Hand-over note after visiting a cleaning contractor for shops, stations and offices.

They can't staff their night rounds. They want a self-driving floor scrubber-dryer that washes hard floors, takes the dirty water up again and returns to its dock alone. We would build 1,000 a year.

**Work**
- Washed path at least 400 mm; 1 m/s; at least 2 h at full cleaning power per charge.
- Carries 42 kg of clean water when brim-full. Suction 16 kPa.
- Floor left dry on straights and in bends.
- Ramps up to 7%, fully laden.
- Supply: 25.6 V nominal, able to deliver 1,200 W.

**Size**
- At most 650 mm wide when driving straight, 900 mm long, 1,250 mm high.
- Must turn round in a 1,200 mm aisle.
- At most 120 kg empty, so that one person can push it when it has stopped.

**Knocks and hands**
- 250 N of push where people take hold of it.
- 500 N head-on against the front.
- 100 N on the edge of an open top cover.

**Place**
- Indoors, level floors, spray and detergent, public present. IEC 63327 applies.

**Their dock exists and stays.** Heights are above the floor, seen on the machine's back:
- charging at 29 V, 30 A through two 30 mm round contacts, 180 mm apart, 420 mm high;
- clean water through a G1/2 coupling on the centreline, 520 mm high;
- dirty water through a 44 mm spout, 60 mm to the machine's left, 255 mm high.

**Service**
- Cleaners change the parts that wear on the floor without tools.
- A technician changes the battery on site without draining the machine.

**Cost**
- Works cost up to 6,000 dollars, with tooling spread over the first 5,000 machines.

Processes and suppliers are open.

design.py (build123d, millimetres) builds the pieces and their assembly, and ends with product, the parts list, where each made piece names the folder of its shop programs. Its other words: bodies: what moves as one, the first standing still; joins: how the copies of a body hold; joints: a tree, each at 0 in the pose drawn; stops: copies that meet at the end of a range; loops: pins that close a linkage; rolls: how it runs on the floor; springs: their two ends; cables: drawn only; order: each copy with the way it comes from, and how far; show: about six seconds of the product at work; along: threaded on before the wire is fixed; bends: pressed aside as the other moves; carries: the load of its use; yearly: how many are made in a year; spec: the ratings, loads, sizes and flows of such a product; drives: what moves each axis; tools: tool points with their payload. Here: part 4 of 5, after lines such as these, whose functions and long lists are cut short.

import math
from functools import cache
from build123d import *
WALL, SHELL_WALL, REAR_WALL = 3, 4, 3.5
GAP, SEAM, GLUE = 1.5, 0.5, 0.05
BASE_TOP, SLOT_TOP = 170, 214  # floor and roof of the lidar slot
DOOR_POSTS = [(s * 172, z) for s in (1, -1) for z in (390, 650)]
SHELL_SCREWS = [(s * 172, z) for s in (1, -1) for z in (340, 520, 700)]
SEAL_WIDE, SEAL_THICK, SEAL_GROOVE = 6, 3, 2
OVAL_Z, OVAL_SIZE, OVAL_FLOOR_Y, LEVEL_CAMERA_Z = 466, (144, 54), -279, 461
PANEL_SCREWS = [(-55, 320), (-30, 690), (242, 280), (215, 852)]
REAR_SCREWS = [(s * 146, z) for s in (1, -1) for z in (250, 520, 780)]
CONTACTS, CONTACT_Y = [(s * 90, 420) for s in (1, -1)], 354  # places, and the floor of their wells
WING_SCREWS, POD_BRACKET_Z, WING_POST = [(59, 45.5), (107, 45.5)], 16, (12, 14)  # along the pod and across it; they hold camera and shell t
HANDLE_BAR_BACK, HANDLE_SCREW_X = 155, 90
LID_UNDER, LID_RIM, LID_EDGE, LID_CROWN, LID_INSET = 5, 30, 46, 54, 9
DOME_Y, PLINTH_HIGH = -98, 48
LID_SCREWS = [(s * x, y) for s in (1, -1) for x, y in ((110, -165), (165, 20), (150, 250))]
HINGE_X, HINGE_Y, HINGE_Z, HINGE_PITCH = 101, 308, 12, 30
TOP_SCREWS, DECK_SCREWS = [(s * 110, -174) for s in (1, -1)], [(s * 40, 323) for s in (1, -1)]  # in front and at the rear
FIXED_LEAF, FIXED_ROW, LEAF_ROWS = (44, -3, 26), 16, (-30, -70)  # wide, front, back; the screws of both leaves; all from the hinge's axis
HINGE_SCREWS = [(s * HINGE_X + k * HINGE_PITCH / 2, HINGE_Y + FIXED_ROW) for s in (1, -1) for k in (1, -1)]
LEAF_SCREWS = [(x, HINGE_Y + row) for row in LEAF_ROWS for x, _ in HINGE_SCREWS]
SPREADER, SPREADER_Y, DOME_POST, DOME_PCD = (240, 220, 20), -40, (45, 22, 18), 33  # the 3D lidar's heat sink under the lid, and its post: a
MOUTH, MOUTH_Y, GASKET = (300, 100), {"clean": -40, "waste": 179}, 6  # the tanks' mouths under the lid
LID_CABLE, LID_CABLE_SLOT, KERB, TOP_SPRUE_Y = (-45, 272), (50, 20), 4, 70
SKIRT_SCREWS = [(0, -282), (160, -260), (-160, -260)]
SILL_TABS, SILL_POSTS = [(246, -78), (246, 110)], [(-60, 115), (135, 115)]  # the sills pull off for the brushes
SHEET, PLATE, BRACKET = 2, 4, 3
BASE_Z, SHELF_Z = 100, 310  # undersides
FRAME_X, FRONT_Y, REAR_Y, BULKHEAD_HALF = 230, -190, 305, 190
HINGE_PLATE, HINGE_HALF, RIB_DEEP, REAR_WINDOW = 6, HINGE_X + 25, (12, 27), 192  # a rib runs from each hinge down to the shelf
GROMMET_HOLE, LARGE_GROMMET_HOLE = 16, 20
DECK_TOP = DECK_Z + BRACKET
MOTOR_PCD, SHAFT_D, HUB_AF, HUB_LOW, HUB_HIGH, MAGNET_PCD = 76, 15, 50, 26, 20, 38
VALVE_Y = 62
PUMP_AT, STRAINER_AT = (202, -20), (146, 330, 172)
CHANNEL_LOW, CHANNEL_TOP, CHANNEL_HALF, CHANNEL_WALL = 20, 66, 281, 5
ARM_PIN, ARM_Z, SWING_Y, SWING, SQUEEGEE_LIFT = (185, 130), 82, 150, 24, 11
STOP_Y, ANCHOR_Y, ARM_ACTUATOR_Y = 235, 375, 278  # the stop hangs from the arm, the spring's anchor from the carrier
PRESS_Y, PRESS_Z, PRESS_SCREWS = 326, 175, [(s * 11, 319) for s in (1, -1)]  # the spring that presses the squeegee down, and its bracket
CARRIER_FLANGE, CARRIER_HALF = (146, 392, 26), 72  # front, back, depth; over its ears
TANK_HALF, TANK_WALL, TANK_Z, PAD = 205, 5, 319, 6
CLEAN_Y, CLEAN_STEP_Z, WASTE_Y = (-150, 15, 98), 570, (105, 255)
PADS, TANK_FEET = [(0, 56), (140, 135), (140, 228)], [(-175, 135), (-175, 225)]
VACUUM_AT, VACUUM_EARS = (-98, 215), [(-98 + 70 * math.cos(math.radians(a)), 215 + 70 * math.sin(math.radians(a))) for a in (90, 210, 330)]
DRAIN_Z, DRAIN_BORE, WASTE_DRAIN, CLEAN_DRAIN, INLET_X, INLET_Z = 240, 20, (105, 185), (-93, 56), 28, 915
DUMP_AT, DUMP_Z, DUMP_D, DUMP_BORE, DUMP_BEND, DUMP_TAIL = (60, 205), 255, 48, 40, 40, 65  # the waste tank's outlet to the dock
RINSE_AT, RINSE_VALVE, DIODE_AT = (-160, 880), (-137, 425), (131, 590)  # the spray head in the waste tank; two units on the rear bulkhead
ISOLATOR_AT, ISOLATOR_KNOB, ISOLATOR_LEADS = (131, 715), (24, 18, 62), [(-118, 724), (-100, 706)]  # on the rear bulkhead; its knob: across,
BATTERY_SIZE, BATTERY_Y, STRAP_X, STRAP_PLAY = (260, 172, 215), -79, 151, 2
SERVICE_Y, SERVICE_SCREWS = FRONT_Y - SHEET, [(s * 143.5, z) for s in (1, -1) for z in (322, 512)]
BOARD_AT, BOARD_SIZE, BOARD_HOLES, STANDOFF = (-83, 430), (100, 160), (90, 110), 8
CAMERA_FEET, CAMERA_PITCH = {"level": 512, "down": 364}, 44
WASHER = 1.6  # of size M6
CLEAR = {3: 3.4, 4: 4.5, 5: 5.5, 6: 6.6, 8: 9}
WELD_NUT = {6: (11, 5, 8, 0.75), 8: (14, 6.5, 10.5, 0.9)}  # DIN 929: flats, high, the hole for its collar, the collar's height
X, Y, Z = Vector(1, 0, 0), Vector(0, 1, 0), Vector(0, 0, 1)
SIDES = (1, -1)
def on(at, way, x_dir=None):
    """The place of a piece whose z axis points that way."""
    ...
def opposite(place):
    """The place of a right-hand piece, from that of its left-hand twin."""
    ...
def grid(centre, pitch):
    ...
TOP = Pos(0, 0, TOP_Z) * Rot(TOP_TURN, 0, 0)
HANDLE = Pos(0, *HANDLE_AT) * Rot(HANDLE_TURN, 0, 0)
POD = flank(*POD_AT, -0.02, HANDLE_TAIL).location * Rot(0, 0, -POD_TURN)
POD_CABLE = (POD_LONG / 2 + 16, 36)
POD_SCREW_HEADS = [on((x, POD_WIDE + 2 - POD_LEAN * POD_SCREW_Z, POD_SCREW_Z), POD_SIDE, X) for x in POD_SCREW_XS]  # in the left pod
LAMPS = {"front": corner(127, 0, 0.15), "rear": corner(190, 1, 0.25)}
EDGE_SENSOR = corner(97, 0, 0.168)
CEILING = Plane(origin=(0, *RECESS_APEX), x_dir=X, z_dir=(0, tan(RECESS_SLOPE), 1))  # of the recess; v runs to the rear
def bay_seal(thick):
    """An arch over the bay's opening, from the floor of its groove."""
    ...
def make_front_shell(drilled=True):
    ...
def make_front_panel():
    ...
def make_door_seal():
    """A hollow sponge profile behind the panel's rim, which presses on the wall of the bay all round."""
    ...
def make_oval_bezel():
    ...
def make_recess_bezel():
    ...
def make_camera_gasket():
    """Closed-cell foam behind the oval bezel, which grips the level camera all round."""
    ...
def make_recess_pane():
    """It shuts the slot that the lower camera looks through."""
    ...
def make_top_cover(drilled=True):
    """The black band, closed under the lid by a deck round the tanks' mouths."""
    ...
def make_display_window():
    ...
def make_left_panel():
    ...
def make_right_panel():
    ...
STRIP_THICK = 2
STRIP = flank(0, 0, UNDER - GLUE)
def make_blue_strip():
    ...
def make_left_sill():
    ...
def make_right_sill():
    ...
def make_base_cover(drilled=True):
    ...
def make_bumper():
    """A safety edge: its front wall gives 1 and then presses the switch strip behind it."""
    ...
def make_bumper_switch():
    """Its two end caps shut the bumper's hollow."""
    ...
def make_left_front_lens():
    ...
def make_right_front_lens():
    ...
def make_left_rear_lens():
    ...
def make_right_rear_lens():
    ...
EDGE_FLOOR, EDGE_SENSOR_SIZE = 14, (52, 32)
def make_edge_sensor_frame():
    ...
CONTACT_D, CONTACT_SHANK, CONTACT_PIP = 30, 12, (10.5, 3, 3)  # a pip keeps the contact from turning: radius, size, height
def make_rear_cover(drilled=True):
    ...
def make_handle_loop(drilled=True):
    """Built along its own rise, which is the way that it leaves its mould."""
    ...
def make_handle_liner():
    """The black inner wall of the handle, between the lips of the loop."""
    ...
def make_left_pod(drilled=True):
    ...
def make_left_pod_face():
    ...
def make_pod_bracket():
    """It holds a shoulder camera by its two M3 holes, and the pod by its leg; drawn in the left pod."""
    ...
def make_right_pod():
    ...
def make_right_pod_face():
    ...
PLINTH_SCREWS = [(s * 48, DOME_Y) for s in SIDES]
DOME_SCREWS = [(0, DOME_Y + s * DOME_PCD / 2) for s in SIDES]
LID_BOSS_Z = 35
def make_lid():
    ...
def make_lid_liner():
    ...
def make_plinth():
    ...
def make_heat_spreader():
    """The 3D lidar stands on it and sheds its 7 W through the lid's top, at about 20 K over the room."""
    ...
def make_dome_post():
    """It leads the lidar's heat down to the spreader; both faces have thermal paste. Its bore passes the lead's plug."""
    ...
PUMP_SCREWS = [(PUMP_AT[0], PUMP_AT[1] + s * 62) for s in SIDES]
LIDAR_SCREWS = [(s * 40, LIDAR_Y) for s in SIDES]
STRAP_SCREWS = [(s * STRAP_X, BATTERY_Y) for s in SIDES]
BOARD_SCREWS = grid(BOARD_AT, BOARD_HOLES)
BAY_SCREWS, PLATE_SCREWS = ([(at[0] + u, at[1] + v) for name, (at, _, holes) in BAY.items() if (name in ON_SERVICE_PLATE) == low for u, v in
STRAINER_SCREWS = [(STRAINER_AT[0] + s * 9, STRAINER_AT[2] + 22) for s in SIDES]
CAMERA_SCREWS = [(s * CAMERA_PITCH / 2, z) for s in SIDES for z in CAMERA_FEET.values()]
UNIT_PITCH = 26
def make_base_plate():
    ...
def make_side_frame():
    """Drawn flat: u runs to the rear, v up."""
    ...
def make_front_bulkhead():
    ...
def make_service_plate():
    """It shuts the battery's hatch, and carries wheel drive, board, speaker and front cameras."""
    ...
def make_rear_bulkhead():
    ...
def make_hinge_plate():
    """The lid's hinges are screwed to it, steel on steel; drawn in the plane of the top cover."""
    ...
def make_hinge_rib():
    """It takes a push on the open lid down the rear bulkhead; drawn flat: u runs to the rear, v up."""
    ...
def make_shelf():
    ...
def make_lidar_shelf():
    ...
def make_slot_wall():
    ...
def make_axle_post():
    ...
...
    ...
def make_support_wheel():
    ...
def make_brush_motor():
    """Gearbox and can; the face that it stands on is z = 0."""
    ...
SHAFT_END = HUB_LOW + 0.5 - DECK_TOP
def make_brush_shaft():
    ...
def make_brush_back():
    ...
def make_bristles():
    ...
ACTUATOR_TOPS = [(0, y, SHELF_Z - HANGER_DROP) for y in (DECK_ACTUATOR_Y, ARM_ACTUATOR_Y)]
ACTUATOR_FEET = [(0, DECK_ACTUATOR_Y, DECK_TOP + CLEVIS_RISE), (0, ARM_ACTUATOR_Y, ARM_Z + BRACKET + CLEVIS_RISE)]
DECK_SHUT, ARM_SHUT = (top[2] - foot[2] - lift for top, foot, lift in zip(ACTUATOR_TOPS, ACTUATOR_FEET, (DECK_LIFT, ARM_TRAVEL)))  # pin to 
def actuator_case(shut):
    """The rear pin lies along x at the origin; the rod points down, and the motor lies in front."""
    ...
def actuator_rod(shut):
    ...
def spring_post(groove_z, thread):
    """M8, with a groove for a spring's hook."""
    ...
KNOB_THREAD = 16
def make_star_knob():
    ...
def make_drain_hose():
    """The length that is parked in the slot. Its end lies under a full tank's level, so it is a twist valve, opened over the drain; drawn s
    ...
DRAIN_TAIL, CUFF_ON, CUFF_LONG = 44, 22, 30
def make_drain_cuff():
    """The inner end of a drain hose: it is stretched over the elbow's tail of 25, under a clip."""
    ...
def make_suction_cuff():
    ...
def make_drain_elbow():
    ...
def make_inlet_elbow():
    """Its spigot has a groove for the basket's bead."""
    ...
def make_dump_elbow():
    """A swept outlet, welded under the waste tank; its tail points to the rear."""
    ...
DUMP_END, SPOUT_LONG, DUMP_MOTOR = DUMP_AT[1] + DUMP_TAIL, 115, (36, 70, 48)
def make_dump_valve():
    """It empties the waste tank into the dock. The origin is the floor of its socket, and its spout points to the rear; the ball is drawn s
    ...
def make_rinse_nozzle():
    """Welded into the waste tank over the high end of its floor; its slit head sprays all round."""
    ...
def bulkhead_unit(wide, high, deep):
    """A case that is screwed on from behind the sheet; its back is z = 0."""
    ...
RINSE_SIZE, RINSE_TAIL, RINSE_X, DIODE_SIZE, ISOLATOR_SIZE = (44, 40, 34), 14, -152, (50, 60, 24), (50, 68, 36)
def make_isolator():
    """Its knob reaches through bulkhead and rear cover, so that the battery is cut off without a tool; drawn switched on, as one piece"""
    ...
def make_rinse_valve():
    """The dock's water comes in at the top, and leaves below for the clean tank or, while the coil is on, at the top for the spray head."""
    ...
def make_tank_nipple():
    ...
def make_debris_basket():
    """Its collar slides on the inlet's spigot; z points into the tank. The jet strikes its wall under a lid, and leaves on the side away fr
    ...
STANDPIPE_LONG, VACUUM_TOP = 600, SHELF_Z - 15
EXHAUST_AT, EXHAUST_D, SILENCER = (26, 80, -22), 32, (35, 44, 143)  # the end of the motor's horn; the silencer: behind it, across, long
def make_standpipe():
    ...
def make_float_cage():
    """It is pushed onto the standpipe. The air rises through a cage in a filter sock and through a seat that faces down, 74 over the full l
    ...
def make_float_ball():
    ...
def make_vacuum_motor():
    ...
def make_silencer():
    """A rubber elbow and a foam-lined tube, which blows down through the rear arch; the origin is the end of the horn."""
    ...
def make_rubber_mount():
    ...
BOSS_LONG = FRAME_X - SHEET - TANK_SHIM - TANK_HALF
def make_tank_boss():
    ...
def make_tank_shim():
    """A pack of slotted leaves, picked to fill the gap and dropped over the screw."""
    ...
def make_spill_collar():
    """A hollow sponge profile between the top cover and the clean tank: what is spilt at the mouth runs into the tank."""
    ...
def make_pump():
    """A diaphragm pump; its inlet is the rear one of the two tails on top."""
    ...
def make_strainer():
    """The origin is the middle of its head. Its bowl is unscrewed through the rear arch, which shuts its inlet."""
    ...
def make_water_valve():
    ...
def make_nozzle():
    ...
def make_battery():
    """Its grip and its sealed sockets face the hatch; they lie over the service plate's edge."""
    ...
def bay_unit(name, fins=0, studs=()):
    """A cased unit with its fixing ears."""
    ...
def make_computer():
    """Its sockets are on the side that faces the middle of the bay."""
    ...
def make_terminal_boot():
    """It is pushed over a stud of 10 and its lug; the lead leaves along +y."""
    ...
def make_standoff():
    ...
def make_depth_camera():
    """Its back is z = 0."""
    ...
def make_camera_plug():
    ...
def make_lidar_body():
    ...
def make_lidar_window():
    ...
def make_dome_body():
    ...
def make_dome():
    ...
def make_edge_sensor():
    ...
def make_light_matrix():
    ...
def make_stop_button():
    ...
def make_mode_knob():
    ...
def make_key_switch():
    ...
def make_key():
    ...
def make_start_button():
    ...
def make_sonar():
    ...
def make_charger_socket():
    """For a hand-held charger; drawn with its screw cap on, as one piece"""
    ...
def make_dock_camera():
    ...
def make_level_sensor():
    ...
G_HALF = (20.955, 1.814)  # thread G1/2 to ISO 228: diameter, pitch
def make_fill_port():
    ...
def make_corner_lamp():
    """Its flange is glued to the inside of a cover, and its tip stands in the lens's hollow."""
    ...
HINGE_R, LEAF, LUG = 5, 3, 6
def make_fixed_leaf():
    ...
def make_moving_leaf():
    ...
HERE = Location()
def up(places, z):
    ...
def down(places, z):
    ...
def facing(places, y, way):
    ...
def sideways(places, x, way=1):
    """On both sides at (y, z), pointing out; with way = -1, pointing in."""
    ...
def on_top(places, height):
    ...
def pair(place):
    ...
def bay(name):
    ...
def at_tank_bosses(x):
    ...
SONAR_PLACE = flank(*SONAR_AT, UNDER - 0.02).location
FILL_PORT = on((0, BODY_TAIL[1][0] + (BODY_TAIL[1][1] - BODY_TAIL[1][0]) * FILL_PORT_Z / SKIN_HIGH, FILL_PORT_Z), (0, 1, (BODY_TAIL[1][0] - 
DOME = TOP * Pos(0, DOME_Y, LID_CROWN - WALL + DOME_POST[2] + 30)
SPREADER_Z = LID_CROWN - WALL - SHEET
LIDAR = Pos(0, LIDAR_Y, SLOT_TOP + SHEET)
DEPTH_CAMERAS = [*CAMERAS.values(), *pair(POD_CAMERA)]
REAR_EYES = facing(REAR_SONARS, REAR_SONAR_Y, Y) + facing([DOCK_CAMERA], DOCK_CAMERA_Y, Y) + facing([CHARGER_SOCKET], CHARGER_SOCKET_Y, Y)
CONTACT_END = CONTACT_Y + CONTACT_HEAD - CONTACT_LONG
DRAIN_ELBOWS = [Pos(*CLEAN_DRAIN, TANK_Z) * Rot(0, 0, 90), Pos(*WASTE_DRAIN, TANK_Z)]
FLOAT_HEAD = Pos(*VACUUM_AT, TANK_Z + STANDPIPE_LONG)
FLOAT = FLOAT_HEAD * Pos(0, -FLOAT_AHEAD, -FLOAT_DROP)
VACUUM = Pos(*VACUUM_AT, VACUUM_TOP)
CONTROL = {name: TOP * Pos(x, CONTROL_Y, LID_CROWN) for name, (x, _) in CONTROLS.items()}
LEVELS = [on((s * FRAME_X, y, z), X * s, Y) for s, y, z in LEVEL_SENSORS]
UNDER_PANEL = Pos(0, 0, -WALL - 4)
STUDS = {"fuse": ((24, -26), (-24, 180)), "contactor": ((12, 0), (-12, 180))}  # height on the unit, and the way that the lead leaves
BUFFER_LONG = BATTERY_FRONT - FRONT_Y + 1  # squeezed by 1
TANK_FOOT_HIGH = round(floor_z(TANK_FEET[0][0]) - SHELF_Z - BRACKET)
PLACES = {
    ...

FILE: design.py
    "Slide washer": [Pos(0, STOP_Y, z) for z in (ARM_Z - COLLAR_HIGH - SLIDE_WASHER, STOP_FOOT)],
    "Squeegee knob": [Pos(x, y, CHANNEL_TOP + PLATE * (abs(x) < CARRIER_HALF)) for x, y in KNOBS],
    "Core insert": up(KNOBS, ROOF_Z),
    "Vacuum mount": up(VACUUM_EARS, SHELF_Z),
    "Vacuum screw": down(VACUUM_EARS, VACUUM_TOP - 4),
    "Mount screw": up(VACUUM_EARS, SHELF_Z + BRACKET),
    "Strainer screw": facing(STRAINER_SCREWS, REAR_Y + 3, Y),
    "Pump screw": up(PUMP_SCREWS, BASE_Z + PLATE + 3),
    "Strap screw": up(STRAP_SCREWS, SHELF_Z + BRACKET + SHEET),
    "Tank pad": up(PADS, TANK_Z - PAD),
    "Tank foot": up(TANK_FEET, SHELF_Z + BRACKET),
    "Tank boss": at_tank_bosses(TANK_HALF),
    "Tank shim": [place * Rot(0, 0, -90 * math.copysign(1, place.position.X)) for place in at_tank_bosses(TANK_HALF + BOSS_LONG)],
    "Tank screw": at_tank_bosses(FRAME_X),
    "Drain elbow": DRAIN_ELBOWS,
    "Drain cuff": [place * on((DRAIN_TAIL - CUFF_ON, 0, DRAIN_Z - TANK_Z), X) for place in DRAIN_ELBOWS],
    "Tank gasket": on_top([(0, y) for y in MOUTH_Y.values()], -TANK_TOP - GASKET_SQUEEZE),
    "Tank cap": on_top([(0, y) for y in MOUTH_Y.values()], GASKET - TANK_TOP - GASKET_SQUEEZE),
    "Bay screw": facing(BAY_SCREWS, FRONT_Y - 3, -Y) + facing(PLATE_SCREWS, SERVICE_Y - 3, -Y),
    "Standoff": facing(BOARD_SCREWS, SERVICE_Y, -Y),
    "Board screw": facing(BOARD_SCREWS, SERVICE_Y - STANDOFF - 1.6, -Y),
    "Bracket screw": facing(CAMERA_SCREWS, SERVICE_Y - SHEET, -Y),
    "Depth camera": DEPTH_CAMERAS,
    "Camera plug": DEPTH_CAMERAS,
    "Camera screw": [camera * on((s * CAMERA_PITCH / 2, 0, -SHEET), -Z) for camera in DEPTH_CAMERAS for s in SIDES],
    "Pod bracket": [POD, opposite(POD * Pos(POD_CABLE[0], 0, 0)) * Pos(-POD_CABLE[0], 0, 0)],
    "Pod spacer": [pair(POD * Pos(*at, -0.02))[k] for k in (0, 1) for at in WING_SCREWS],
    "Pod bracket screw": [pair(POD * Pos(*at, POD_BRACKET_Z))[k] for k in (0, 1) for at in WING_SCREWS],
    "Pod screw": [pair(POD * head)[k] for k in (0, 1) for head in POD_SCREW_HEADS],
    "Lidar screw": up(LIDAR_SCREWS, SLOT_TOP + SHEET + 3),
    "Top screw": on_top(TOP_SCREWS + DECK_SCREWS, 0),
    "Hinge screw": on_top(HINGE_SCREWS, 2.5),
    "Leaf screw": on_top(LEAF_SCREWS, LID_UNDER + WALL + SHEET),
    "Lid screw": [place * Rot(180, 0, 0) for place in on_top(LID_SCREWS, LID_BOSS_Z - 2.5)],
    "Lid buffer": on_top([(s * 140, -130) for s in SIDES], 0),
    "Plinth screw": [place * Rot(180, 0, 0) for place in on_top(PLINTH_SCREWS, SPREADER_Z)],
    "Dome screw": [place * Rot(180, 0, 0) for place in on_top(DOME_SCREWS, SPREADER_Z)],
    "Large nut": [CONTROL["stop"] * UNDER_PANEL, CONTROL["knob"] * UNDER_PANEL, *pair(SONAR_PLACE * Pos(0, 0, -0.03) * UNDER_PANEL), *[place * UNDER_PANEL for place in REAR_EYES]],
    "Small nut": [CONTROL["key"] * UNDER_PANEL, CONTROL["button"] * UNDER_PANEL, *[place * Pos(0, 0, -SHEET - 4) for place in LEVELS]],
    "Panel screw": sideways(PANEL_SCREWS, FRAME_X + 2.5),
    "Blue strip": [STRIP.location, opposite(STRIP.location) * Rot(0, 180, 0) * Pos(0, 0, -STRIP_THICK)],
    "Skirt screw": down(SKIRT_SCREWS, BASE_Z - WALL),
    "Shell screw": facing(SHELL_SCREWS, FRONT_Y - SHELL_WALL, -Y),
    "Panel magnet": facing(DOOR_POSTS, FRONT_Y, -Y) + sideways(SILL_POSTS, FRAME_X),
    "Rear screw": facing(REAR_SCREWS, REAR_Y + 3, Y),
    "Charging contact": facing(CONTACTS, CONTACT_Y + CONTACT_HEAD, -Y),
    "Contact nut": facing(CONTACTS, CONTACT_Y - 3, -Y),
    "Ring terminal": facing(CONTACTS, CONTACT_END, -Y),
    "Contact washer": facing(CONTACTS, CONTACT_END - 1.2, -Y),
    "Contact screw": facing(CONTACTS, CONTACT_END - 1.2 - 1.5, -Y),
    "Corner lamp": pair(LAMPS["front"].location) + pair(LAMPS["rear"].location * Pos(0, 0, WALL - REAR_WALL)),
    "Handle screw": [HANDLE * on((s * HANDLE_SCREW_X, HANDLE_BAR_BACK + 3, 0), Y) for s in SIDES],
}

if __name__ == "__main__":
    assembly = Compound(children=[
        HERE * make_base_plate(),  # Base plate-1
        *[place * make_side_frame() for place in PLACES["Side frame"]],  # Side frame
        HERE * make_front_bulkhead(),  # Front bulkhead-1
        HERE * make_rear_bulkhead(),  # Rear bulkhead-1
        TOP * Pos(0, 0, -WALL - HINGE_PLATE) * make_hinge_plate(),  # Hinge plate-1
        *[place * make_hinge_rib() for place in PLACES["Hinge rib"]],  # Hinge rib
        *[place * ring(4, *WING_POST) for place in PLACES["Wing post"]],  # Wing post
        HERE * make_shelf(),  # Shelf-1
        HERE * make_lidar_shelf(),  # Lidar shelf-1
        HERE * make_slot_wall(),  # Slot wall-1
        *[place * make_axle_post() for place in PLACES["Axle post"]],  # Axle post
        *[place * make_nose_post() for place in PLACES["Nose post"]],  # Nose post
        HERE * make_bumper_rail(),  # Bumper rail-1
        *[place * make_rail_post() for place in PLACES["Rail post"]],  # Rail post
        on((0, BATTERY_Y + BATTERY_SIZE[1] / 2 + PLATE, SHELF_Z + BRACKET), -Y, X) * make_battery_stop(),  # Battery stop-1
        HERE * make_link_bracket(),  # Link bracket-1
        HERE * make_spring_bridge(),  # Spring bridge-1
        *[place * make_hanger() for place in PLACES["Hanger"]],  # Hanger
        HANDLE * make_handle_bar(),  # Handle bar-1
        HANDLE * Pos(0, GRIP_Y, 0) * make_grip_tube(),  # Grip tube-1
        *[place * clinch_nut(5) for place in PLACES["Clinch nut M5"]],  # Clinch nut M5
        *[place * clinch_nut(4) for place in PLACES["Clinch nut M4"]],  # Clinch nut M4
        *[place * clinch_nut(3) for place in PLACES["Clinch nut M3"]],  # Clinch nut M3
        *[place * grommet(GROMMET_HOLE, 12, SHEET) for place in PLACES["Cable grommet"]],  # Cable grommet
        *[place * grommet(LARGE_GROMMET_HOLE, 15, BRACKET) for place in PLACES["Hose grommet"]],  # Hose grommet
        *[place * grommet(LARGE_GROMMET_HOLE, 15, PLATE) for place in PLACES["Plate grommet"]],  # Plate grommet
        *[place * make_edge_trim() for place in PLACES["Edge trim"]],  # Edge trim
        *[place * make_pilot_pin() for place in PLACES["Pilot pin"]],  # Pilot pin
        *[place * make_hub_stator() for place in PLACES["Hub stator"]],  # Hub stator
        *[place * make_hub_rotor() for place in PLACES["Hub rotor"]],  # Hub rotor
        *[place * make_tyre() for place in PLACES["Tyre"]],  # Tyre
        *[place * make_brake_lever() for place in PLACES["Brake lever"]],  # Brake lever
        *[place * make_brake_switch() for place in PLACES["Brake switch"]],  # Brake switch
        *[place * button_screw(4, 25) for place in PLACES["Switch screw"]],  # Switch screw
        *[place * make_axle_clamp() for place in PLACES["Axle clamp"]],  # Axle clamp
        *[place * cap_screw(8, 45) for place in PLACES["Clamp screw"]],  # Clamp screw
        *[place * weld_nut(8) for place in PLACES["Clamp nut"]],  # Clamp nut
        *[place * make_castor_plate() for place in PLACES["Castor plate"]],  # Castor plate
        *[place * make_castor_fork() for place in PLACES["Castor fork"]],  # Castor fork
        *[place * make_castor_wheel() for place in PLACES["Castor wheel"]],  # Castor wheel
        *[place * button_screw(8, 16) for place in PLACES["Castor screw"]],  # Castor screw
        *[place * lock_nut(8) for place in PLACES["Castor nut"]],  # Castor nut
        HERE * make_deck_plate(),  # Deck plate-1
        HERE * make_deck_tower(),  # Deck tower-1
        *[place * make_clevis() for place in PLACES["Clevis"]],  # Clevis
        *[place * make_deck_link() for place in PLACES["Deck link"]],  # Deck link
        *[place * make_link_bush() for place in PLACES["Link bush"]],  # Link bush
        *[place * shoulder_screw(8, 11) for place in PLACES["Link screw"]],  # Link screw
        *[place * weld_nut(6) for place in PLACES["Link nut"]],  # Link nut
        HERE * make_splash_guard(),  # Splash guard-1
        *[place * ring(4.3, 9, 0.8) for place in PLACES["Guard washer"]],  # Guard washer
        *[place * button_screw(4, 12) for place in PLACES["Guard screw"]],  # Guard screw
        *[place * lock_nut(4) for place in PLACES["Deck nut"]],  # Deck nut
        *[place * make_brush_motor() for place in PLACES["Brush motor"]],  # Brush motor
        *[place * make_brush_shaft() for place in PLACES["Brush shaft"]],  # Brush shaft
        *[place * button_screw(6, 12) for place in PLACES["Motor screw"]],  # Motor screw
        *[place * make_brush_hub() for place in PLACES["Brush hub"]],  # Brush hub
        *[place * disc(*MAGNET) for place in PLACES["Hub magnet"]],  # Hub magnet
        *[place * ring(6.4, 18, WASHER) for place in PLACES["Hub washer"]],  # Hub washer
        *[place * button_screw(6, 12) for place in PLACES["Hub screw"]],  # Hub screw
        *[place * make_brush_back() for place in PLACES["Brush back"]],  # Brush back
        *[place * make_bristles() for place in PLACES["Bristles"]],  # Bristles
        *[place * make_spring_seat() for place in PLACES["Spring seat"]],  # Spring seat
        *[place * button_screw(5, 16) for place in PLACES["Seat screw"]],  # Seat screw
        *[place * make_deck_spring() for place in PLACES["Deck spring"]],  # Deck spring
        Pos(0, VALVE_Y, DECK_TOP) * make_water_valve(),  # Water valve-1
        *[place * button_screw(4, 12) for place in PLACES["Valve screw"]],  # Valve screw
        *[place * make_nozzle() for place in PLACES["Nozzle"]],  # Nozzle
        *[place * panel_nut(8) for place in PLACES["Nozzle nut"]],  # Nozzle nut
        Pos(ACTUATOR_TOPS[0]) * actuator_case(DECK_SHUT),  # Deck actuator-1
        Pos(ACTUATOR_FEET[0]) * actuator_rod(DECK_SHUT),  # Deck actuator rod-1
        Pos(ACTUATOR_TOPS[1]) * actuator_case(ARM_SHUT),  # Arm actuator-1
        Pos(ACTUATOR_FEET[1]) * actuator_rod(ARM_SHUT),  # Arm actuator rod-1
        *[place * make_clevis_pin() for place in PLACES["Clevis pin"]],  # Clevis pin
        *[place * make_e_clip() for place in PLACES["E-clip"]],  # E-clip
        HERE * make_squeegee_arm(),  # Squeegee arm-1
        HERE * make_squeegee_carrier(),  # Squeegee carrier-1
        Pos(0, SWING_Y, ARM_Z - PIVOT_LONG) * make_swing_pivot(),  # Swing pivot-1
        down([(0, SWING_Y)], CHANNEL_TOP + PLATE)[0] * make_swing_bush(),  # Swing bush-1
        Pos(0, SWING_Y, ARM_Z + BRACKET) * button_screw(8, 16),  # Pivot screw-1
        Pos(0, SWING_Y, ARM_Z - PIVOT_LONG) * ring(PIVOT_D + 0.2, PIVOT_HEAD - 1, SLIDE_WASHER),  # Thrust washer-1
        down([(0, STOP_Y)], ARM_Z)[0] * make_stop_sleeve(),  # Stop sleeve-1

        *[place * ring(STOP_D + 0.2, STOP_COLLAR, SLIDE_WASHER) for place in PLACES["Slide washer"]],  # Slide washer
        Pos(0, STOP_Y, STOP_STUD_Z) * ring(CLEAR[8], STOP_COLLAR, HOLD_DOWN),  # Hold-down washer-1
        down([(0, STOP_Y)], STOP_STUD_Z)[0] * spring_post(STOP_STUD_Z - CENTRING_Z, 35),  # Stop stud-1
        down([(0, ANCHOR_Y)], CHANNEL_TOP)[0] * spring_post(CHANNEL_TOP - CENTRING_Z, 16),  # Anchor stud-1
        *[place * lock_nut(8) for place in PLACES["Stud nut"]],  # Stud nut
        on((0, STOP_Y + STUD_D / 2, CENTRING_Z), Y) * make_centring_spring(),  # Centring spring-1
        Pos(0, PRESS_Y, ARM_Z + BRACKET) * make_squeegee_spring(),  # Squeegee spring-1
        HERE * make_press_bracket(),  # Press bracket-1
        *[place * button_screw(5, 8) for place in PLACES["Press screw"]],  # Press screw
        *[place * make_support_wheel() for place in PLACES["Support wheel"]],  # Support wheel
        *[place * ring(6.4, 12, WASHER) for place in PLACES["Roller washer"]],  # Roller washer
        *[place * make_roller_axle() for place in PLACES["Roller axle"]],  # Roller axle
        *[place * make_roller_cotter() for place in PLACES["Roller cotter"]],  # Roller cotter
        *[place * lock_nut(6) for place in PLACES["Squeegee nut"]],  # Squeegee nut
        HERE * make_squeegee_channel(),  # Squeegee channel-1
        HERE * make_squeegee_core(),  # Squeegee core-1
        *[place * insert(6) for place in PLACES["Core insert"]],  # Core insert
        Pos(0, blade_circle(0)[0], 0) * make_front_blade(),  # Front blade-1
        Pos(0, blade_circle(1)[0], 0) * make_rear_blade(),  # Rear blade-1
        *[place * make_star_knob() for place in PLACES["Squeegee knob"]],  # Squeegee knob
        Pos(0, STUB_Y, CHANNEL_TOP + 3) * make_suction_cuff(),  # Suction cuff-1
        VACUUM * make_vacuum_motor(),  # Vacuum motor-1
        VACUUM * Pos(EXHAUST_AT) * make_silencer(),  # Silencer-1
        *[place * make_rubber_mount() for place in PLACES["Vacuum mount"]],  # Vacuum mount
        *[place * button_screw(5, 10) for place in PLACES["Vacuum screw"]],  # Vacuum screw
        *[place * button_screw(5, 8) for place in PLACES["Mount screw"]],  # Mount screw
        Pos(*VACUUM_AT, VACUUM_TOP - 20) * ring(38.8, 46.1, 20),  # Vacuum cuff-1
        Pos(*PUMP_AT, BASE_Z + PLATE) * make_pump(),  # Pump-1
        *[place * button_screw(4, 8) for place in PLACES["Pump screw"]],  # Pump screw
        Pos(STRAINER_AT) * make_strainer(),  # Strainer-1
        *[place * button_screw(4, 8) for place in PLACES["Strainer screw"]],  # Strainer screw
        Pos(0, BATTERY_Y, SHELF_Z + BRACKET) * make_battery(),  # Battery-1
        HERE * make_battery_strap(),  # Battery strap-1
        *[place * button_screw(5, 8) for place in PLACES["Strap screw"]],  # Strap screw
        HERE * make_service_plate(),  # Service plate-1
        *[place * button_screw(4, 6) for place in PLACES["Service screw"]],  # Service screw
        *[place * disc(25, BUFFER_LONG) for place in PLACES["Battery buffer"]],  # Battery buffer
        *[place * make_tank_pad() for place in PLACES["Tank pad"]],  # Tank pad
        *[place * disc(25, TANK_FOOT_HIGH) for place in PLACES["Tank foot"]],  # Tank foot
        HERE * make_clean_tank(),  # Clean tank-1
        HERE * make_waste_tank(),  # Waste tank-1
        *[place * make_tank_boss() for place in PLACES["Tank boss"]],  # Tank boss
        *[place * make_tank_shim() for place in PLACES["Tank shim"]],  # Tank shim
        *[place * button_screw(6, 16) for place in PLACES["Tank screw"]],  # Tank screw
        *[place * make_drain_elbow() for place in PLACES["Drain elbow"]],  # Drain elbow
        *[place * make_drain_cuff() for place in PLACES["Drain cuff"]],  # Drain cuff
        Pos(*DUMP_AT, TANK_Z) * make_dump_elbow(),  # Dump elbow-1
        Pos(DUMP_AT[0], DUMP_END, DUMP_Z) * make_dump_valve(),  # Dump valve-1
        *[place * button_screw(5, 8) for place in PLACES["Dump screw"]],  # Dump screw
        on((RINSE_AT[0], WASTE_Y[1], RINSE_AT[1]), -Y, -Z) * make_rinse_nozzle(),  # Rinse nozzle-1
        facing([RINSE_VALVE], REAR_Y - SHEET, -Y)[0] * make_rinse_valve(),  # Rinse valve-1
        facing([DIODE_AT], REAR_Y - SHEET, -Y)[0] * bulkhead_unit(*DIODE_SIZE),  # Charge diode-1
        *[place * button_screw(4, 8) for place in PLACES["Unit screw"]],  # Unit screw
        *[place * make_tank_nipple() for place in PLACES["Tank nipple"]],  # Tank nipple
        on((INLET_X, WASTE_Y[1], INLET_Z), -Y, -Z) * make_inlet_elbow(),  # Inlet elbow-1
        on((INLET_X, WASTE_Y[1] - TANK_WALL - 4, INLET_Z), -Y, -Z) * make_debris_basket(),  # Debris basket-1
        Pos(*VACUUM_AT, TANK_Z) * make_standpipe(),  # Standpipe-1
        FLOAT_HEAD * make_float_cage(),  # Float cage-1
        FLOAT * make_float_ball(),  # Float ball-1
        *[place * make_level_sensor() for place in PLACES["Level sensor"]],  # Level sensor
        *[place * make_tank_gasket() for place in PLACES["Tank gasket"]],  # Tank gasket
        *[place * make_tank_cap() for place in PLACES["Tank cap"]],  # Tank cap
        bay("computer") * make_computer(),  # Computer-1
        bay("drive") * bay_unit("drive", fins=7),  # Wheel drive-1
        bay("converter") * bay_unit("converter", fins=3),  # Converter-1
        bay("contactor") * bay_unit("contactor", studs=[(0, v, 10, 10) for v, _ in STUDS["contactor"]]),  # Contactor-1
        bay("fuse") * bay_unit("fuse", studs=[(0, v, 10, 10) for v, _ in STUDS["fuse"]]),  # Main fuse-1
        facing([ISOLATOR_AT], REAR_Y - SHEET, -Y)[0] * make_isolator(),  # Isolator-1
        bay("relay") * bay_unit("relay"),  # Safety relay-1
        bay("edge relay") * bay_unit("edge relay"),  # Edge relay-1
        *[place * make_terminal_boot() for place in PLACES["Terminal boot"]],  # Terminal boot
        bay("branch fuses") * bay_unit("branch fuses"),  # Branch fuses-1
        bay("speaker") * bay_unit("speaker", studs=[(0, 0, 34, 2)]),  # Speaker-1
        *[place * button_screw(4, 8) for place in PLACES["Bay screw"]],  # Bay screw
        facing([BOARD_AT], SERVICE_Y - STANDOFF, -Y)[0] * make_cleaning_board(),  # Cleaning board-1
        *[place * make_standoff() for place in PLACES["Standoff"]],  # Standoff
        *[place * button_screw(3, 6) for place in PLACES["Board screw"]],  # Board screw
        HERE * make_level_camera_bracket(),  # Level camera bracket-1
        HERE * make_down_camera_bracket(),  # Down camera bracket-1
        *[place * button_screw(4, 6) for place in PLACES["Bracket screw"]],  # Bracket screw
        *[place * make_depth_camera() for place in PLACES["Depth camera"]],  # Depth camera
        *[place * make_camera_plug() for place in PLACES["Camera plug"]],  # Camera plug
        *[place * button_screw(3, 6) for place in PLACES["Camera screw"]],  # Camera screw
        LIDAR * make_lidar_body(),  # Lidar body-1
        LIDAR * make_lidar_window(),  # Lidar window-1
        *[place * button_screw(4, 8) for place in PLACES["Lidar screw"]],  # Lidar screw
        HERE * make_top_cover(),  # Top cover-1
        TOP * Pos(0, TOP_SPRUE_Y, 0) * grommet(8, 0, WALL),  # Deck plug-1
        TOP * Pos(0, MOUTH_Y["clean"], -WALL) * make_spill_collar(),  # Spill collar-1
        HERE * make_display_window(),  # Display window-1
        HERE * make_light_matrix(),  # Light matrix-1
        *[place * button_screw(5, 8) for place in PLACES["Top screw"]],  # Top screw
        *[place * disc(12, LID_UNDER) for place in PLACES["Lid buffer"]],  # Lid buffer
        *[place * make_fixed_leaf() for place in PLACES["Fixed leaf"]],  # Fixed leaf
        *[place * make_moving_leaf() for place in PLACES["Moving leaf"]],  # Moving leaf
        *[place * button_screw(5, 12) for place in PLACES["Hinge screw"]],  # Hinge screw
        TOP * make_lid_liner(),  # Lid liner-1
        *[place * make_lid_stiffener() for place in PLACES["Lid stiffener"]],  # Lid stiffener
        *[place * button_screw(5, 8) for place in PLACES["Leaf screw"]],  # Leaf screw
        TOP * make_lid(),  # Lid-1
        *[place * tapping_screw(13) for place in PLACES["Lid screw"]],  # Lid screw
        TOP * Pos(0, DOME_Y, LID_CROWN) * make_plinth(),  # Plinth-1
        *[place * tapping_screw(16) for place in PLACES["Plinth screw"]],  # Plinth screw
        TOP * Pos(0, 0, SPREADER_Z) * make_heat_spreader(),  # Heat spreader-1
        TOP * Pos(0, DOME_Y, SPREADER_Z) * Rot(180, 0, 0) * grommet(LARGE_GROMMET_HOLE, 15, SHEET),  # Dome grommet-1
        TOP * Pos(0, DOME_Y, SPREADER_Z + SHEET) * make_dome_post(),  # Dome post-1
        DOME * make_dome_body(),  # Dome body-1
        DOME * make_dome(),  # Dome-1
        *[place * button_screw(4, 30) for place in PLACES["Dome screw"]],  # Dome screw
        CONTROL["stop"] * make_stop_button(),  # Stop button-1
        CONTROL["knob"] * make_mode_knob(),  # Mode knob-1
        CONTROL["key"] * make_key_switch(),  # Key switch-1
        CONTROL["key"] * make_key(),  # Key-1
        CONTROL["button"] * make_start_button(),  # Start button-1
        *[place * panel_nut(22) for place in PLACES["Large nut"]],  # Large nut
        *[place * panel_nut(16) for place in PLACES["Small nut"]],  # Small nut
        HERE * make_left_panel(),  # Left panel-1
        HERE * make_right_panel(),  # Right panel-1
        *[place * button_screw(4, 8) for place in PLACES["Panel screw"]],  # Panel screw
        *[place * make_blue_strip() for place in PLACES["Blue strip"]],  # Blue strip
        *[place * make_sonar() for place in PLACES["Sonar"]],  # Sonar
        *[place * make_drain_hose() for place in PLACES["Drain hose"]],  # Drain hose
        HERE * make_left_sill(),  # Left sill-1
        HERE * make_right_sill(),  # Right sill-1
        HERE * make_base_cover(),  # Base cover-1
        *[place * button_screw(4, 8) for place in PLACES["Skirt screw"]],  # Skirt screw
        HERE * make_bumper(),  # Bumper-1
        HERE * make_bumper_switch(),  # Bumper switch-1
        EDGE_SENSOR.location * make_edge_sensor_frame(),  # Edge sensor frame-1
        EDGE_SENSOR.location * Pos(0, 0, -EDGE_FLOOR) * make_edge_sensor(),  # Edge sensor-1
        LAMPS["front"].location * make_left_front_lens(),  # Left front lens-1
        opposite(LAMPS["front"].location) * make_right_front_lens(),  # Right front lens-1
        LAMPS["rear"].location * make_left_rear_lens(),  # Left rear lens-1
        opposite(LAMPS["rear"].location) * make_right_rear_lens(),  # Right rear lens-1
        *[place * make_corner_lamp() for place in PLACES["Corner lamp"]],  # Corner lamp
        HERE * make_front_shell(),  # Front shell-1
        HERE * bay_seal(SEAL_THICK),  # Bay seal-1
        *[place * button_screw(5, 8) for place in PLACES["Shell screw"]],  # Shell screw
        POD * make_left_pod(),  # Left pod-1
        POD * make_left_pod_face(),  # Left pod face-1
        opposite(POD) * make_right_pod(),  # Right pod-1
        opposite(POD) * make_right_pod_face(),  # Right pod face-1
        *[place * make_pod_bracket() for place in PLACES["Pod bracket"]],  # Pod bracket
        *[place * ring(4.3, 8, POD_BRACKET_Z - SHEET) for place in PLACES["Pod spacer"]],  # Pod spacer
        *[place * button_screw(4, 30) for place in PLACES["Pod bracket screw"]],  # Pod bracket screw
        *[place * button_screw(3, 6) for place in PLACES["Pod screw"]],  # Pod screw
        HERE * make_front_panel(),  # Front panel-1
        HERE * make_oval_bezel(),  # Oval bezel-1
        HERE * make_recess_bezel(),  # Recess bezel-1
        HERE * make_door_seal(),  # Door seal-1
        facing([(0, LEVEL_CAMERA_Z)], OVAL_FLOOR_Y + 2 + GLUE, Y)[0] * make_camera_gasket(),  # Camera gasket-1
        CEILING.location * Pos(0, -19.5, 2 + GLUE) * make_recess_pane(),  # Recess pane-1
        *[place * insert(4) for place in PLACES["Door insert"]],  # Door insert
        *[place * button_screw(4, 10) for place in PLACES["Door screw"]],  # Door screw
        *[place * disc(12, 5) for place in PLACES["Panel magnet"]],  # Panel magnet
        HERE * make_rear_cover(),  # Rear cover-1
        *[place * button_screw(5, 8) for place in PLACES["Rear screw"]],  # Rear screw
        *[place * make_charging_contact() for place in PLACES["Charging contact"]],  # Charging contact
        *[place * panel_nut(CONTACT_SHANK) for place in PLACES["Contact nut"]],  # Contact nut
        *[place * ring(6.4, 14, 1.5) for place in PLACES["Contact washer"]],  # Contact washer
        *[place * make_ring_terminal() for place in PLACES["Ring terminal"]],  # Ring terminal
        *[place * button_screw(6, 12) for place in PLACES["Contact screw"]],  # Contact screw
        REAR_EYES[2] * make_dock_camera(),  # Dock camera-1
        REAR_EYES[3] * make_charger_socket(),  # Charger socket-1
        FILL_PORT * make_fill_port(),  # Fill port-1
        FILL_PORT * Pos(0, 0, -REAR_WALL - 4.15) * panel_nut(G_HALF[0]),  # Port nut-1
        HANDLE * make_handle_loop(),  # Handle loop-1
        HANDLE * make_handle_liner(),  # Handle liner-1
        *[place * button_screw(5, 8) for place in PLACES["Handle screw"]],  # Handle screw
    ])


# ---------------------------------------------------------------- the product

STEEL, STAINLESS, RUBBER = "mild steel S235", "stainless steel 304", "rubber EPDM"
WHITE, MILKY, DARK, BLACK, GLOSS_BLACK, BLACK_COAT = "#e9eaf0 plastic", "#e2e4ee plastic", "#262835 plastic", "#1e2022 plastic", "#101112 plastic", "black paint"
HUB_MOTOR = "brushless hub servo motor 170 x 50, 24 V 250 W, 17 N m, with encoder, spring brake and release lever"
CASTOR = "plate castor with a 75 x 25 polyurethane wheel, swivelling on a sealed race, 75 kg"
BRUSH_MOTOR = "dc gear motor 24 V 150 W, 16:1, 180 rpm, 6 N m, sealed shaft 15"
BRUSH = "disc brush 218 with flared tufts 238, water trough and hexagon socket 50"
DECK_ACTUATOR = "electric linear actuator 24 V, 750 N, 10 mm/s, stroke 50"
ARM_ACTUATOR = "electric linear actuator 24 V, 750 N, 10 mm/s, stroke 30"
LIDAR_UNIT = "2D lidar 270 degrees, 12 V 4 W, Ethernet"
DOME_UNIT = "3D lidar 360 degrees, 12 V 7 W, Ethernet"
HINGE = "stainless torque hinge 7 N m with a stop at 80 degrees for 40 N m"
FLOAT_UNIT = "push-on float shut-off for a 40 pipe, with ball 36, cage and filter sock"
KEY_UNIT = "key switch 16 mm, 24 V 2 A"


def made(folder, material, finish):
    return {"folder": folder, "material": material, "finish": finish}


def bought(name, material, finish, grams, *threads):
    return {"bought": name, "material": material, "finish": finish, "grams": grams, "threads": list(threads)}


COARSE = {3: 0.5, 4: 0.7, 5: 0.8, 6: 1, 8: 1.25}


def female(d, start, end, at=(0, 0), pitch=None):
    return {"male": False, "d": d, "pitch": pitch or COARSE[d], "from": [*at, start], "to": [*at, end]}


def male(d, start, end, pitch=None):
    return {**female(d, start, end, pitch=pitch), "male": True}


UNIT_THREADS = [female(4, 0, 8, (s * UNIT_PITCH / 2, 0)) for s in SIDES]
PIECES = {
    "Base plate": made("base_plate", STEEL, BLACK_COAT),
    "Side frame": made("side_frame", STEEL, BLACK_COAT),
    "Front bulkhead": made("front_bulkhead", STEEL, BLACK_COAT),
    "Rear bulkhead": made("rear_bulkhead", STEEL, BLACK_COAT),
    "Hinge plate": made("hinge_plate", STEEL, BLACK_COAT),
    "Hinge rib": made("hinge_rib", STEEL, BLACK_COAT),
    "Wing post": bought("weld-in round spacer 12 x 14, tapped M4", "steel", BLACK_COAT, 11, female(4, 0, WING_POST[1])),
    "Shelf": made("shelf", STEEL, BLACK_COAT),
    "Lidar shelf": made("lidar_shelf", STEEL, BLACK_COAT),
    "Slot wall": made("slot_wall", STEEL, BLACK_COAT),
    "Axle post": made("axle_post", STEEL, BLACK_COAT),
    "Nose post": made("nose_post", STEEL, BLACK_COAT),
    "Bumper rail": made("bumper_rail", STEEL, BLACK_COAT),
    "Rail post": made("rail_post", STEEL, BLACK_COAT),
    "Battery stop": made("battery_stop", STEEL, BLACK_COAT),
    "Link bracket": made("link_bracket", STEEL, BLACK_COAT),
    "Spring bridge": made("spring_bridge", STEEL, BLACK_COAT),
    "Hanger": made("hanger", STEEL, BLACK_COAT),
    "Handle bar": made("handle_bar", STEEL, BLACK_COAT),
    "Grip tube": made("grip_tube", STEEL, BLACK_COAT),
    "Clinch nut M5": {"bought": "CLINCH M5"},
    "Clinch nut M4": {"bought": "CLINCH M4"},
    "Clinch nut M3": {"bought": "CLINCH M3"},
    "Cable grommet": bought("quick-fit rubber grommet, hole 16, bore 12, sheet 2", "rubber", "black rubber", 1.2),
    "Hose grommet": bought("quick-fit rubber grommet, hole 20, bore 15, sheet 3", "rubber", "black rubber", 1.9),
    "Plate grommet": bought("quick-fit rubber grommet, hole 20, bore 15, sheet 4", "rubber", "black rubber", 2),
    "Edge trim": bought("rubber edging for 2 mm sheet, 245 long", "rubber", "black rubber", 3),
    "Pilot pin": bought("self-clinching pilot pin 5 x 10 with a knurled shank", "stainless steel", "stainless steel", 1.6),
    "Hub stator": bought(HUB_MOTOR, "steel", "zinc steel", 1900),
    "Hub rotor": bought(HUB_MOTOR, "aluminium", "black paint", 1500),
    "Tyre": bought(HUB_MOTOR, "polyurethane", "dark grey plastic", 450),
    "Brake lever": bought(HUB_MOTOR, "steel", "zinc steel", 60),
    "Brake switch": bought("inductive safety switch 24 V, range 4, closed while damped, IP67", "PBT", "yellow plastic", 25),
    "Switch screw": {"bought": "ISO7380 M4x25"},
    "Axle clamp": made("axle_clamp", "aluminium 6061-T6", "aluminium"),
    "Clamp screw": {"bought": "ISO4762 M8x45"},
    "Clamp nut": bought("hexagon weld nut DIN 929 M8", "steel", BLACK_COAT, 6, female(8, -WELD_NUT[8][3], WELD_NUT[8][1])),
    "Castor plate": bought(CASTOR, "zinc steel", "zinc steel", 153),
    "Castor fork": bought(CASTOR, "zinc steel", "zinc steel", 194),
    "Castor wheel": bought(CASTOR, "polyurethane", "dark grey plastic", 87),
    "Castor screw": {"bought": "ISO7380 M8x16"},
    "Castor nut": {"bought": "ISO7040 M8"},
    "Deck plate": made("deck_plate", STAINLESS, "stainless steel"),
    "Deck tower": made("deck_tower", STAINLESS, "stainless steel"),
    "Clevis": made("clevis", STAINLESS, "stainless steel"),
    "Deck link": made("deck_link", STAINLESS, "stainless steel"),
    "Link bush": bought("flanged plain bush 8 x 10 x 4, flange 15, plastic", "acetal (POM)", "dark grey plastic", 0.4),
    "Link screw": bought("shoulder screw 8 x 8, M6, stainless", "stainless steel", "stainless steel", 10, male(6, 0, -11)),
    "Link nut": bought("hexagon weld nut DIN 929 M6, stainless", "stainless steel", "stainless steel", 3, female(6, -WELD_NUT[6][3], WELD_NUT[6][1])),
    "Splash guard": made("splash_guard", RUBBER, "dark grey rubber"),
    "Guard washer": {"bought": "ISO7089 M4"},
    "Guard screw": {"bought": "ISO7380 M4x12"},
    "Deck nut": {"bought": "ISO10511 M4"},
    "Brush motor": bought(BRUSH_MOTOR, "aluminium and steel", "aluminium", 3100, *[female(6, 0, 14, at) for at in grid((0, 0), (MOTOR_PCD / math.sqrt(2),) * 2)]),
    "Brush shaft": bought(BRUSH_MOTOR, "steel", "steel", 150, female(6, SHAFT_END, SHAFT_END + 16)),
    "Motor screw": {"bought": "ISO7380 M6x12"},
    "Brush hub": made("brush_hub", "aluminium 6061-T6", "aluminium"),
    "Hub magnet": {"bought": "MAGNET 10x5"},
    "Hub washer": bought("large washer ISO 7093 M6, stainless", "stainless steel", "stainless steel", 3),
    "Hub screw": {"bought": "ISO7380 M6x12"},
    "Brush back": bought(BRUSH, "PP with a steel ring", "dark grey plastic", 450),
    "Bristles": bought(BRUSH, "PP bristle", "black plastic", 200),
    "Spring seat": made("spring_seat", "acetal (POM)", "white plastic"),
    "Seat screw": {"bought": "ISO7380 M5x16"},
    "Deck spring": made("deck_spring", "stainless steel 304", "stainless steel"),
    "Water valve": bought("solenoid water valve 24 V 6 W, closed at rest, two 8 mm outlets", "brass", "brass", 180),
    "Valve screw": {"bought": "ISO7380 M4x12"},
    "Nozzle": bought("hose elbow M8 to 8 mm tail, brass", "brass", "brass", 16, male(8, 0, -8)),
    "Nozzle nut": {"bought": "ISO4035 M8"},
    "Deck actuator": bought(DECK_ACTUATOR, "aluminium and steel", "aluminium", 670),
    "Deck actuator rod": bought(DECK_ACTUATOR, "stainless steel", "chrome", 210),
    "Arm actuator": bought(ARM_ACTUATOR, "aluminium and steel", "aluminium", 640),
    "Arm actuator rod": bought(ARM_ACTUATOR, "stainless steel", "chrome", 170),
    "Clevis pin": bought("grooved clevis pin 6 for a grip of 31, zinc plated", "zinc steel", "zinc steel", 9),
    "E-clip": {"bought": "DIN6799 5"},
    "Squeegee arm": made("squeegee_arm", STAINLESS, "stainless steel"),
    "Squeegee carrier": made("squeegee_carrier", STAINLESS, "stainless steel"),
    "Swing pivot": made("swing_pivot", "stainless steel 303", "stainless steel"),
    "Swing bush": made("swing_bush", "acetal (POM)", "white plastic"),
    "Pivot screw": {"bought": "ISO7380 M8x16"},
    "Thrust washer": bought("plastic thrust washer 18 x 44 x 1.5", "acetal (POM)", "white plastic", 2.6),
    "Stop sleeve": made("stop_sleeve", "stainless steel 303", "stainless steel"),
    "Slide washer": bought("plastic thrust washer 14 x 28 x 1.5", "acetal (POM)", "white plastic", 1),
    "Hold-down washer": bought("extra large washer ISO 7094 M8, stainless", "stainless steel", "stainless steel", 13),
    "Stop stud": bought("spring anchor post 12 x 22, M8 x 35, stainless", "stainless steel", "stainless steel", 32, male(8, 0, -35)),
    "Anchor stud": bought("spring anchor post 12 x 27, M8 x 16, stainless", "stainless steel", "stainless steel", 28, male(8, 0, -16)),
    "Stud nut": {"bought": "ISO7040 M8"},
    "Centring spring": made("centring_spring", "stainless steel 304", "stainless steel"),
    "Squeegee spring": made("squeegee_spring", "stainless steel 304", "stainless steel"),
    "Press bracket": made("press_bracket", STAINLESS, "stainless steel"),
    "Press screw": {"bought": "ISO7380 M5x8"},
    "Support wheel": bought("wheel 50 x 16, polyurethane on nylon, bore 8", "polyurethane", "grey plastic", 30),
    "Roller washer": {"bought": "ISO7089 M6"},
    "Roller axle": bought("axle stud 8 x 20, M6 x 14, with a stepped end and cross hole for a cotter of 2, stainless", "stainless steel", "stainless steel", 12, male(6, 0, -14)),
    "Roller cotter": bought("spring cotter, wire 2, stainless", "stainless steel", "stainless steel", 1.5),
    "Squeegee nut": {"bought": "ISO7040 M6"},
    "Squeegee channel": made("squeegee_channel", "aluminium A356", "#70787f paint"),
    "Squeegee core": made("squeegee_core", "PP", "black plastic"),
    "Core insert": {"bought": "INSERT M6x10"},
    "Front blade": made("front_blade", "rubber NR", "#a0182c rubber"),
    "Rear blade": made("rear_blade", "rubber NR", "#a0182c rubber"),
    "Squeegee knob": bought("star knob 30, M6 x 16 stud", "PA6 and steel", "black plastic", 14, male(6, 0, -KNOB_THREAD)),
    "Suction cuff": bought("cuffed end of a ribbed suction hose 38", "rubber", "black rubber", 60),
    "Vacuum motor": bought("tangential bypass vacuum motor 24 V 300 W 16 kPa", "aluminium and steel", "aluminium", 1300),
    "Silencer": bought("push-on exhaust elbow 32 with silencer and clip", "rubber EPDM", "black rubber", 130),
    "Vacuum mount": bought("rubber mount 15 x 15, M5 female at both ends", "rubber and steel", "black rubber", 9, female(5, 0, -6), female(5, -15, -8)),
    "Vacuum screw": {"bought": "ISO7380 M5x10"},
    "Mount screw": {"bought": "ISO7380 M5x8"},
    "Vacuum cuff": bought("rubber sleeve 39 x 46 x 20", "rubber EPDM", "black rubber", 10),
    "Pump": bought("diaphragm pump 24 V 30 W 2 L/min", "PP and steel", "black plastic", 450),
    "Pump screw": {"bought": "ISO7380 M4x8"},
    "Strainer": bought("bowl strainer with automatic shut-off, 8 mm tails", "PP", "grey plastic", 55),
    "Strainer screw": {"bought": "ISO7380 M4x8"},
    "Battery": bought("lithium iron phosphate battery 25.6 V 60 Ah with protection board, thermistor, CAN, a charge port that wakes on the charger's voltage and sealed sockets", "ABS case", "dark grey plastic", 12500),
    "Battery strap": made("battery_strap", STEEL, "zinc steel"),
    "Strap screw": {"bought": "ISO7380 M5x8"},
    "Service plate": made("service_plate", STEEL, "zinc steel"),
    "Service screw": {"bought": "ISO7380 M4x6"},
    "Battery buffer": bought("self-adhesive rubber buffer 25 x 26", "rubber", "black rubber", 14),
    "Tank pad": made("tank_pad", RUBBER, "black rubber"),
    "Tank foot": bought("self-adhesive rubber buffer 25 x 20", "rubber", "black rubber", 11),
    "Clean tank": made("clean_tank", "HDPE", "#b9c6d2 plastic"),
    "Waste tank": made("waste_tank", "HDPE", "dark grey plastic"),
    "Tank boss": bought("spin-weld boss with a brass M6 insert", "HDPE", "grey plastic", 10, female(6, BOSS_LONG, BOSS_LONG - 14)),
    "Tank shim": bought("pack of slotted shims 18 for M6, 1 mm leaves, 4 as drawn", "stainless steel", "stainless steel", 5),
    "Tank screw": {"bought": "ISO7380 M6x16"},
    "Drain elbow": bought("weld-on tank elbow, tail 25, bore 20", "HDPE", "grey plastic", 35),
    "Drain cuff": bought("cuffed end of a ribbed drain hose, bore 25, with its clip", "rubber EPDM", "black rubber", 18),
    "Dump elbow": bought("weld-on swept tank outlet, tail 48, bore 40", "HDPE", "grey plastic", 65),
    "Dump valve": bought("motorised ball valve DN40 12 V 5 W, shut at rest, with O-ring socket 48, spout and bracket, IP67", "PP", "grey plastic", 420),
    "Dump screw": {"bought": "ISO7380 M5x8"},
    "Rinse nozzle": bought("weld-on tank spray head for 8 mm hose", "HDPE", "grey plastic", 6),
    "Rinse valve": bought("three-way solenoid water valve 12 V 4 W, 8 bar, 8 mm tails", "PA6", "black plastic", 130, *UNIT_THREADS),
    "Charge diode": bought("potted ideal-diode module 40 A 60 V, two inputs, with a 40 A fuse", "aluminium", "aluminium", 110, *UNIT_THREADS),
    "Unit screw": {"bought": "ISO7380 M4x8"},
    "Tank nipple": bought("spin-weld tank nipple for 8 mm hose", "HDPE", "grey plastic", 4),
    "Inlet elbow": bought("weld-on tank elbow for 38 mm hose", "HDPE", "grey plastic", 50),
    "Debris basket": bought("push-on debris basket 60 x 170 with a lid", "PP", "yellow plastic", 50),
    "Standpipe": bought("polyethylene pipe 40 x 3, 634 long", "HDPE", "grey plastic", 210),
    "Float cage": bought(FLOAT_UNIT, "PP", "grey plastic", 38),
    "Float ball": bought(FLOAT_UNIT, "PP", "white plastic", 5),
    "Level sensor": bought("capacitive level sensor M16, range 12, 10 to 30 V", "PBT", "orange plastic", 20, male(16, 0, -21, 1)),
    "Tank gasket": made("tank_gasket", "foam", "black rubber"),
    "Tank cap": made("tank_cap", "ABS", "#2a5fc0 plastic"),
    "Computer": bought("fanless navigation computer 12 V 30 W with inertial sensor, WLAN, LTE and CAN", "aluminium", "aluminium", 750),
    "Wheel drive": bought("two-channel servo drive 24 V, 2 x 15 A, 30 A peak, with brake outputs, safe torque off, safe direction and CAN", "aluminium", "black paint", 450),
    "Converter": bought("sealed dc converter 24 V to 12 V 120 W with an enable input", "aluminium", "aluminium", 180),
    "Contactor": bought("dc contactor 100 A with precharge and mirror contact, 24 V coil", "PBT", "black plastic", 200),
    "Main fuse": bought("bolt-down fuse 60 A 58 V in its holder", "PBT", "black plastic", 70),
    "Isolator": bought("battery isolator switch 100 A, with an extended knob", "PBT", "red plastic", 130, *UNIT_THREADS),
    "Safety relay": bought("two-channel safety relay 24 V 2 W for stop button and brake switches, with monitored reset", "PA6", "yellow plastic", 200),
    "Edge relay": bought("potted safety edge evaluator 12 V 1 W for 8.2 kohm, with automatic reset", "PA6", "yellow plastic", 90),
    "Terminal boot": bought("rubber terminal boot for a stud of 10", "rubber EPDM", "red rubber", 4),
    "Branch fuses": bought("covered holder with blade fuses 10 A and 2 A, 32 V, and a return bar", "PBT", "black plastic", 35),
    "Speaker": bought("cased speaker 4 ohm 3 W", "ABS", "black plastic", 35),
    "Bay screw": {"bought": "ISO7380 M4x8"},
    "Cleaning board": made("cleaning_board", "FR4", "green"),
    "Standoff": bought("hexagon standoff M3 x 8, male and female", "brass", "brass", 2, male(3, 0, -5), female(3, STANDOFF, 2)),
    "Board screw": {"bought": "ISO7380 M3x6"},
    "Level camera bracket": made("level_camera_bracket", STEEL, "zinc steel"),

    "Down camera bracket": made("down_camera_bracket", STEEL, "zinc steel"),
    "Bracket screw": {"bought": "ISO7380 M4x6"},
    "Depth camera": bought("depth camera 84 x 22 x 12, USB, 2 W", "aluminium and glass", "black plastic", 40, *[female(3, 0, 6, (s * CAMERA_PITCH / 2, 0)) for s in SIDES]),
    "Camera plug": bought("USB Type-C plug, moulded on its lead, grip 12 x 6.4 x 22", "TPE", "black plastic", 3),
    "Camera screw": {"bought": "ISO7380 M3x6"},
    "Lidar body": bought(LIDAR_UNIT, "aluminium", "black paint", 210),
    "Lidar window": bought(LIDAR_UNIT, "PC", "#2a78b8 plastic", 40),
    "Lidar screw": {"bought": "ISO7380 M4x8"},
    "Top cover": made("top_cover", "ABS", GLOSS_BLACK),
    "Deck plug": bought("closed rubber grommet, hole 8, sheet 3", "rubber EPDM", "black rubber", 0.7),
    "Spill collar": bought("self-adhesive hollow sponge profile 12 x 20, EPDM, 900 long", "foam", "black rubber", 45),
    "Display window": made("display_window", "PC", GLOSS_BLACK),
    "Light matrix": bought("flexible LED matrix 64 x 16, 12 V 10 W", "polyimide", "black plastic", 70),
    "Top screw": {"bought": "ISO7380 M5x8"},
    "Lid buffer": bought("self-adhesive rubber buffer 12 x 5", "rubber", "black rubber", 1),
    "Fixed leaf": bought(HINGE, "stainless steel", "black paint", 80),
    "Moving leaf": bought(HINGE, "stainless steel", "black paint", 100, *[female(5, LID_UNDER - HINGE_Z + WALL, LID_UNDER - HINGE_Z - LEAF, (s * HINGE_PITCH / 2, row)) for s in SIDES for row in LEAF_ROWS]),
    "Hinge screw": {"bought": "ISO7380 M5x12"},
    "Lid liner": made("lid_liner", "ABS", BLACK),
    "Lid stiffener": made("lid_stiffener", STEEL, "zinc steel"),
    "Leaf screw": {"bought": "ISO7380 M5x8"},
    "Lid": made("lid", "ABS", BLACK),
    "Lid screw": {"bought": "TAPPING 4.2x13"},
    "Plinth": made("plinth", "ABS", BLACK),
    "Plinth screw": {"bought": "TAPPING 4.2x16"},
    "Heat spreader": made("heat_spreader", "aluminium 5052-H32", "aluminium"),
    "Dome grommet": bought("quick-fit rubber grommet, hole 20, bore 15, sheet 2", "rubber", "black rubber", 1.8),
    "Dome post": made("dome_post", "aluminium 6061-T6", "aluminium"),
    "Dome body": bought(DOME_UNIT, "aluminium", "aluminium", 230, *[female(4, -30, -18, (0, s * DOME_PCD / 2)) for s in SIDES]),
    "Dome": bought(DOME_UNIT, "PC", "#1420a0 plastic", 35),
    "Dome screw": {"bought": "ISO7380 M4x30"},
    "Stop button": bought("emergency stop button 22 mm, low head, twist release, 2 NC", "PA6", "red plastic", 45, male(22, 0, -20, 1)),
    "Mode knob": bought("rotary encoder 22 mm with an aluminium knob", "aluminium", "aluminium", 70, male(22, 0, -20, 1)),
    "Key switch": bought(KEY_UNIT, "zinc", "chrome", 25, male(16, 0, -20, 1)),
    "Key": bought(KEY_UNIT, "brass and PA6", "black plastic", 4),
    "Start button": bought("push button 16 mm, 24 V 2 A", "stainless steel", "stainless steel", 15, male(16, 0, -20, 1)),
    "Large nut": bought("panel nut M22 x 1", "brass", "nickel", 8, female(22, 0, 4, pitch=1)),
    "Small nut": bought("panel nut M16 x 1", "brass", "nickel", 5, female(16, 0, 4, pitch=1)),
    "Left panel": made("left_panel", "ABS", DARK),
    "Right panel": made("right_panel", "ABS", DARK),
    "Panel screw": {"bought": "ISO7380 M4x8"},
    "Blue strip": made("blue_strip", "acrylic", "#1c54dc plastic"),
    "Sonar": bought("ultrasonic range sensor M22, 12 V", "PBT", "black plastic", 18, male(22, 0, -17, 1)),
    "Drain hose": bought("ribbed drain hose 25 x 20 with a twist valve at its end", "rubber EPDM", "black rubber", 90),
    "Left sill": made("left_sill", "ABS", WHITE),
    "Right sill": made("right_sill", "ABS", WHITE),
    "Base cover": made("base_cover", "ABS", WHITE),
    "Skirt screw": {"bought": "ISO7380 M4x8"},
    "Bumper": made("bumper", RUBBER, "black rubber"),
    "Bumper switch": bought("switch strip 7 x 12 for a safety edge, 24 V, with two-core lead, 8.2 kohm end resistor and end caps", "TPE", "black plastic", 70),
    "Edge sensor frame": made("edge_sensor_frame", "ABS", WHITE),
    "Edge sensor": bought("line laser edge sensor 12 V 1 W", "PC", "black plastic", 25),
    "Left front lens": made("left_front_lens", "PC", MILKY),
    "Right front lens": made("right_front_lens", "PC", MILKY),
    "Left rear lens": made("left_rear_lens", "PC", MILKY),
    "Right rear lens": made("right_rear_lens", "PC", MILKY),
    "Corner lamp": bought("LED lamp 8 mm, 12 V 0.5 W", "PC", "white plastic", 2),
    "Front shell": made("front_shell", "ABS", WHITE),
    "Bay seal": bought("self-adhesive sponge tape 6 x 3, EPDM, 1230 long", "foam", "black rubber", 4),
    "Shell screw": {"bought": "ISO7380 M5x8"},
    "Left pod": made("left_pod", "ABS", WHITE),
    "Left pod face": made("left_pod_face", "ABS", GLOSS_BLACK),
    "Right pod": made("right_pod", "ABS", WHITE),
    "Right pod face": made("right_pod_face", "ABS", GLOSS_BLACK),
    "Pod bracket": made("pod_bracket", STEEL, "zinc steel"),
    "Pod spacer": bought("spacer 4.3 x 8 x 14, aluminium", "aluminium", "aluminium", 1.4),
    "Pod bracket screw": {"bought": "ISO7380 M4x30"},
    "Pod screw": {"bought": "ISO7380 M3x6"},
    "Front panel": made("front_panel", "ABS", WHITE),
    "Oval bezel": made("oval_bezel", "ABS", BLACK),
    "Recess bezel": made("recess_bezel", "ABS", BLACK),
    "Door seal": bought("self-adhesive hollow sponge profile 6 x 7, EPDM, 1800 long", "foam", "black rubber", 25),
    "Camera gasket": made("camera_gasket", "foam", "black rubber"),
    "Recess pane": made("recess_pane", "PC", "clear"),
    "Door insert": {"bought": "INSERT M4x8"},
    "Door screw": {"bought": "ISO7380 M4x10"},
    "Panel magnet": {"bought": "MAGNET 12x5"},
    "Rear cover": made("rear_cover", "ABS", WHITE),
    "Rear screw": {"bought": "ISO7380 M5x8"},
    "Charging contact": made("charging_contact", "brass C360", "nickel"),
    "Contact nut": bought("panel nut M12 x 1", "brass", "nickel", 4, female(CONTACT_SHANK, 0, 4, pitch=1)),
    "Contact washer": bought("conical spring washer DIN 6796 M6, stainless", "stainless steel", "stainless steel", 1.5),
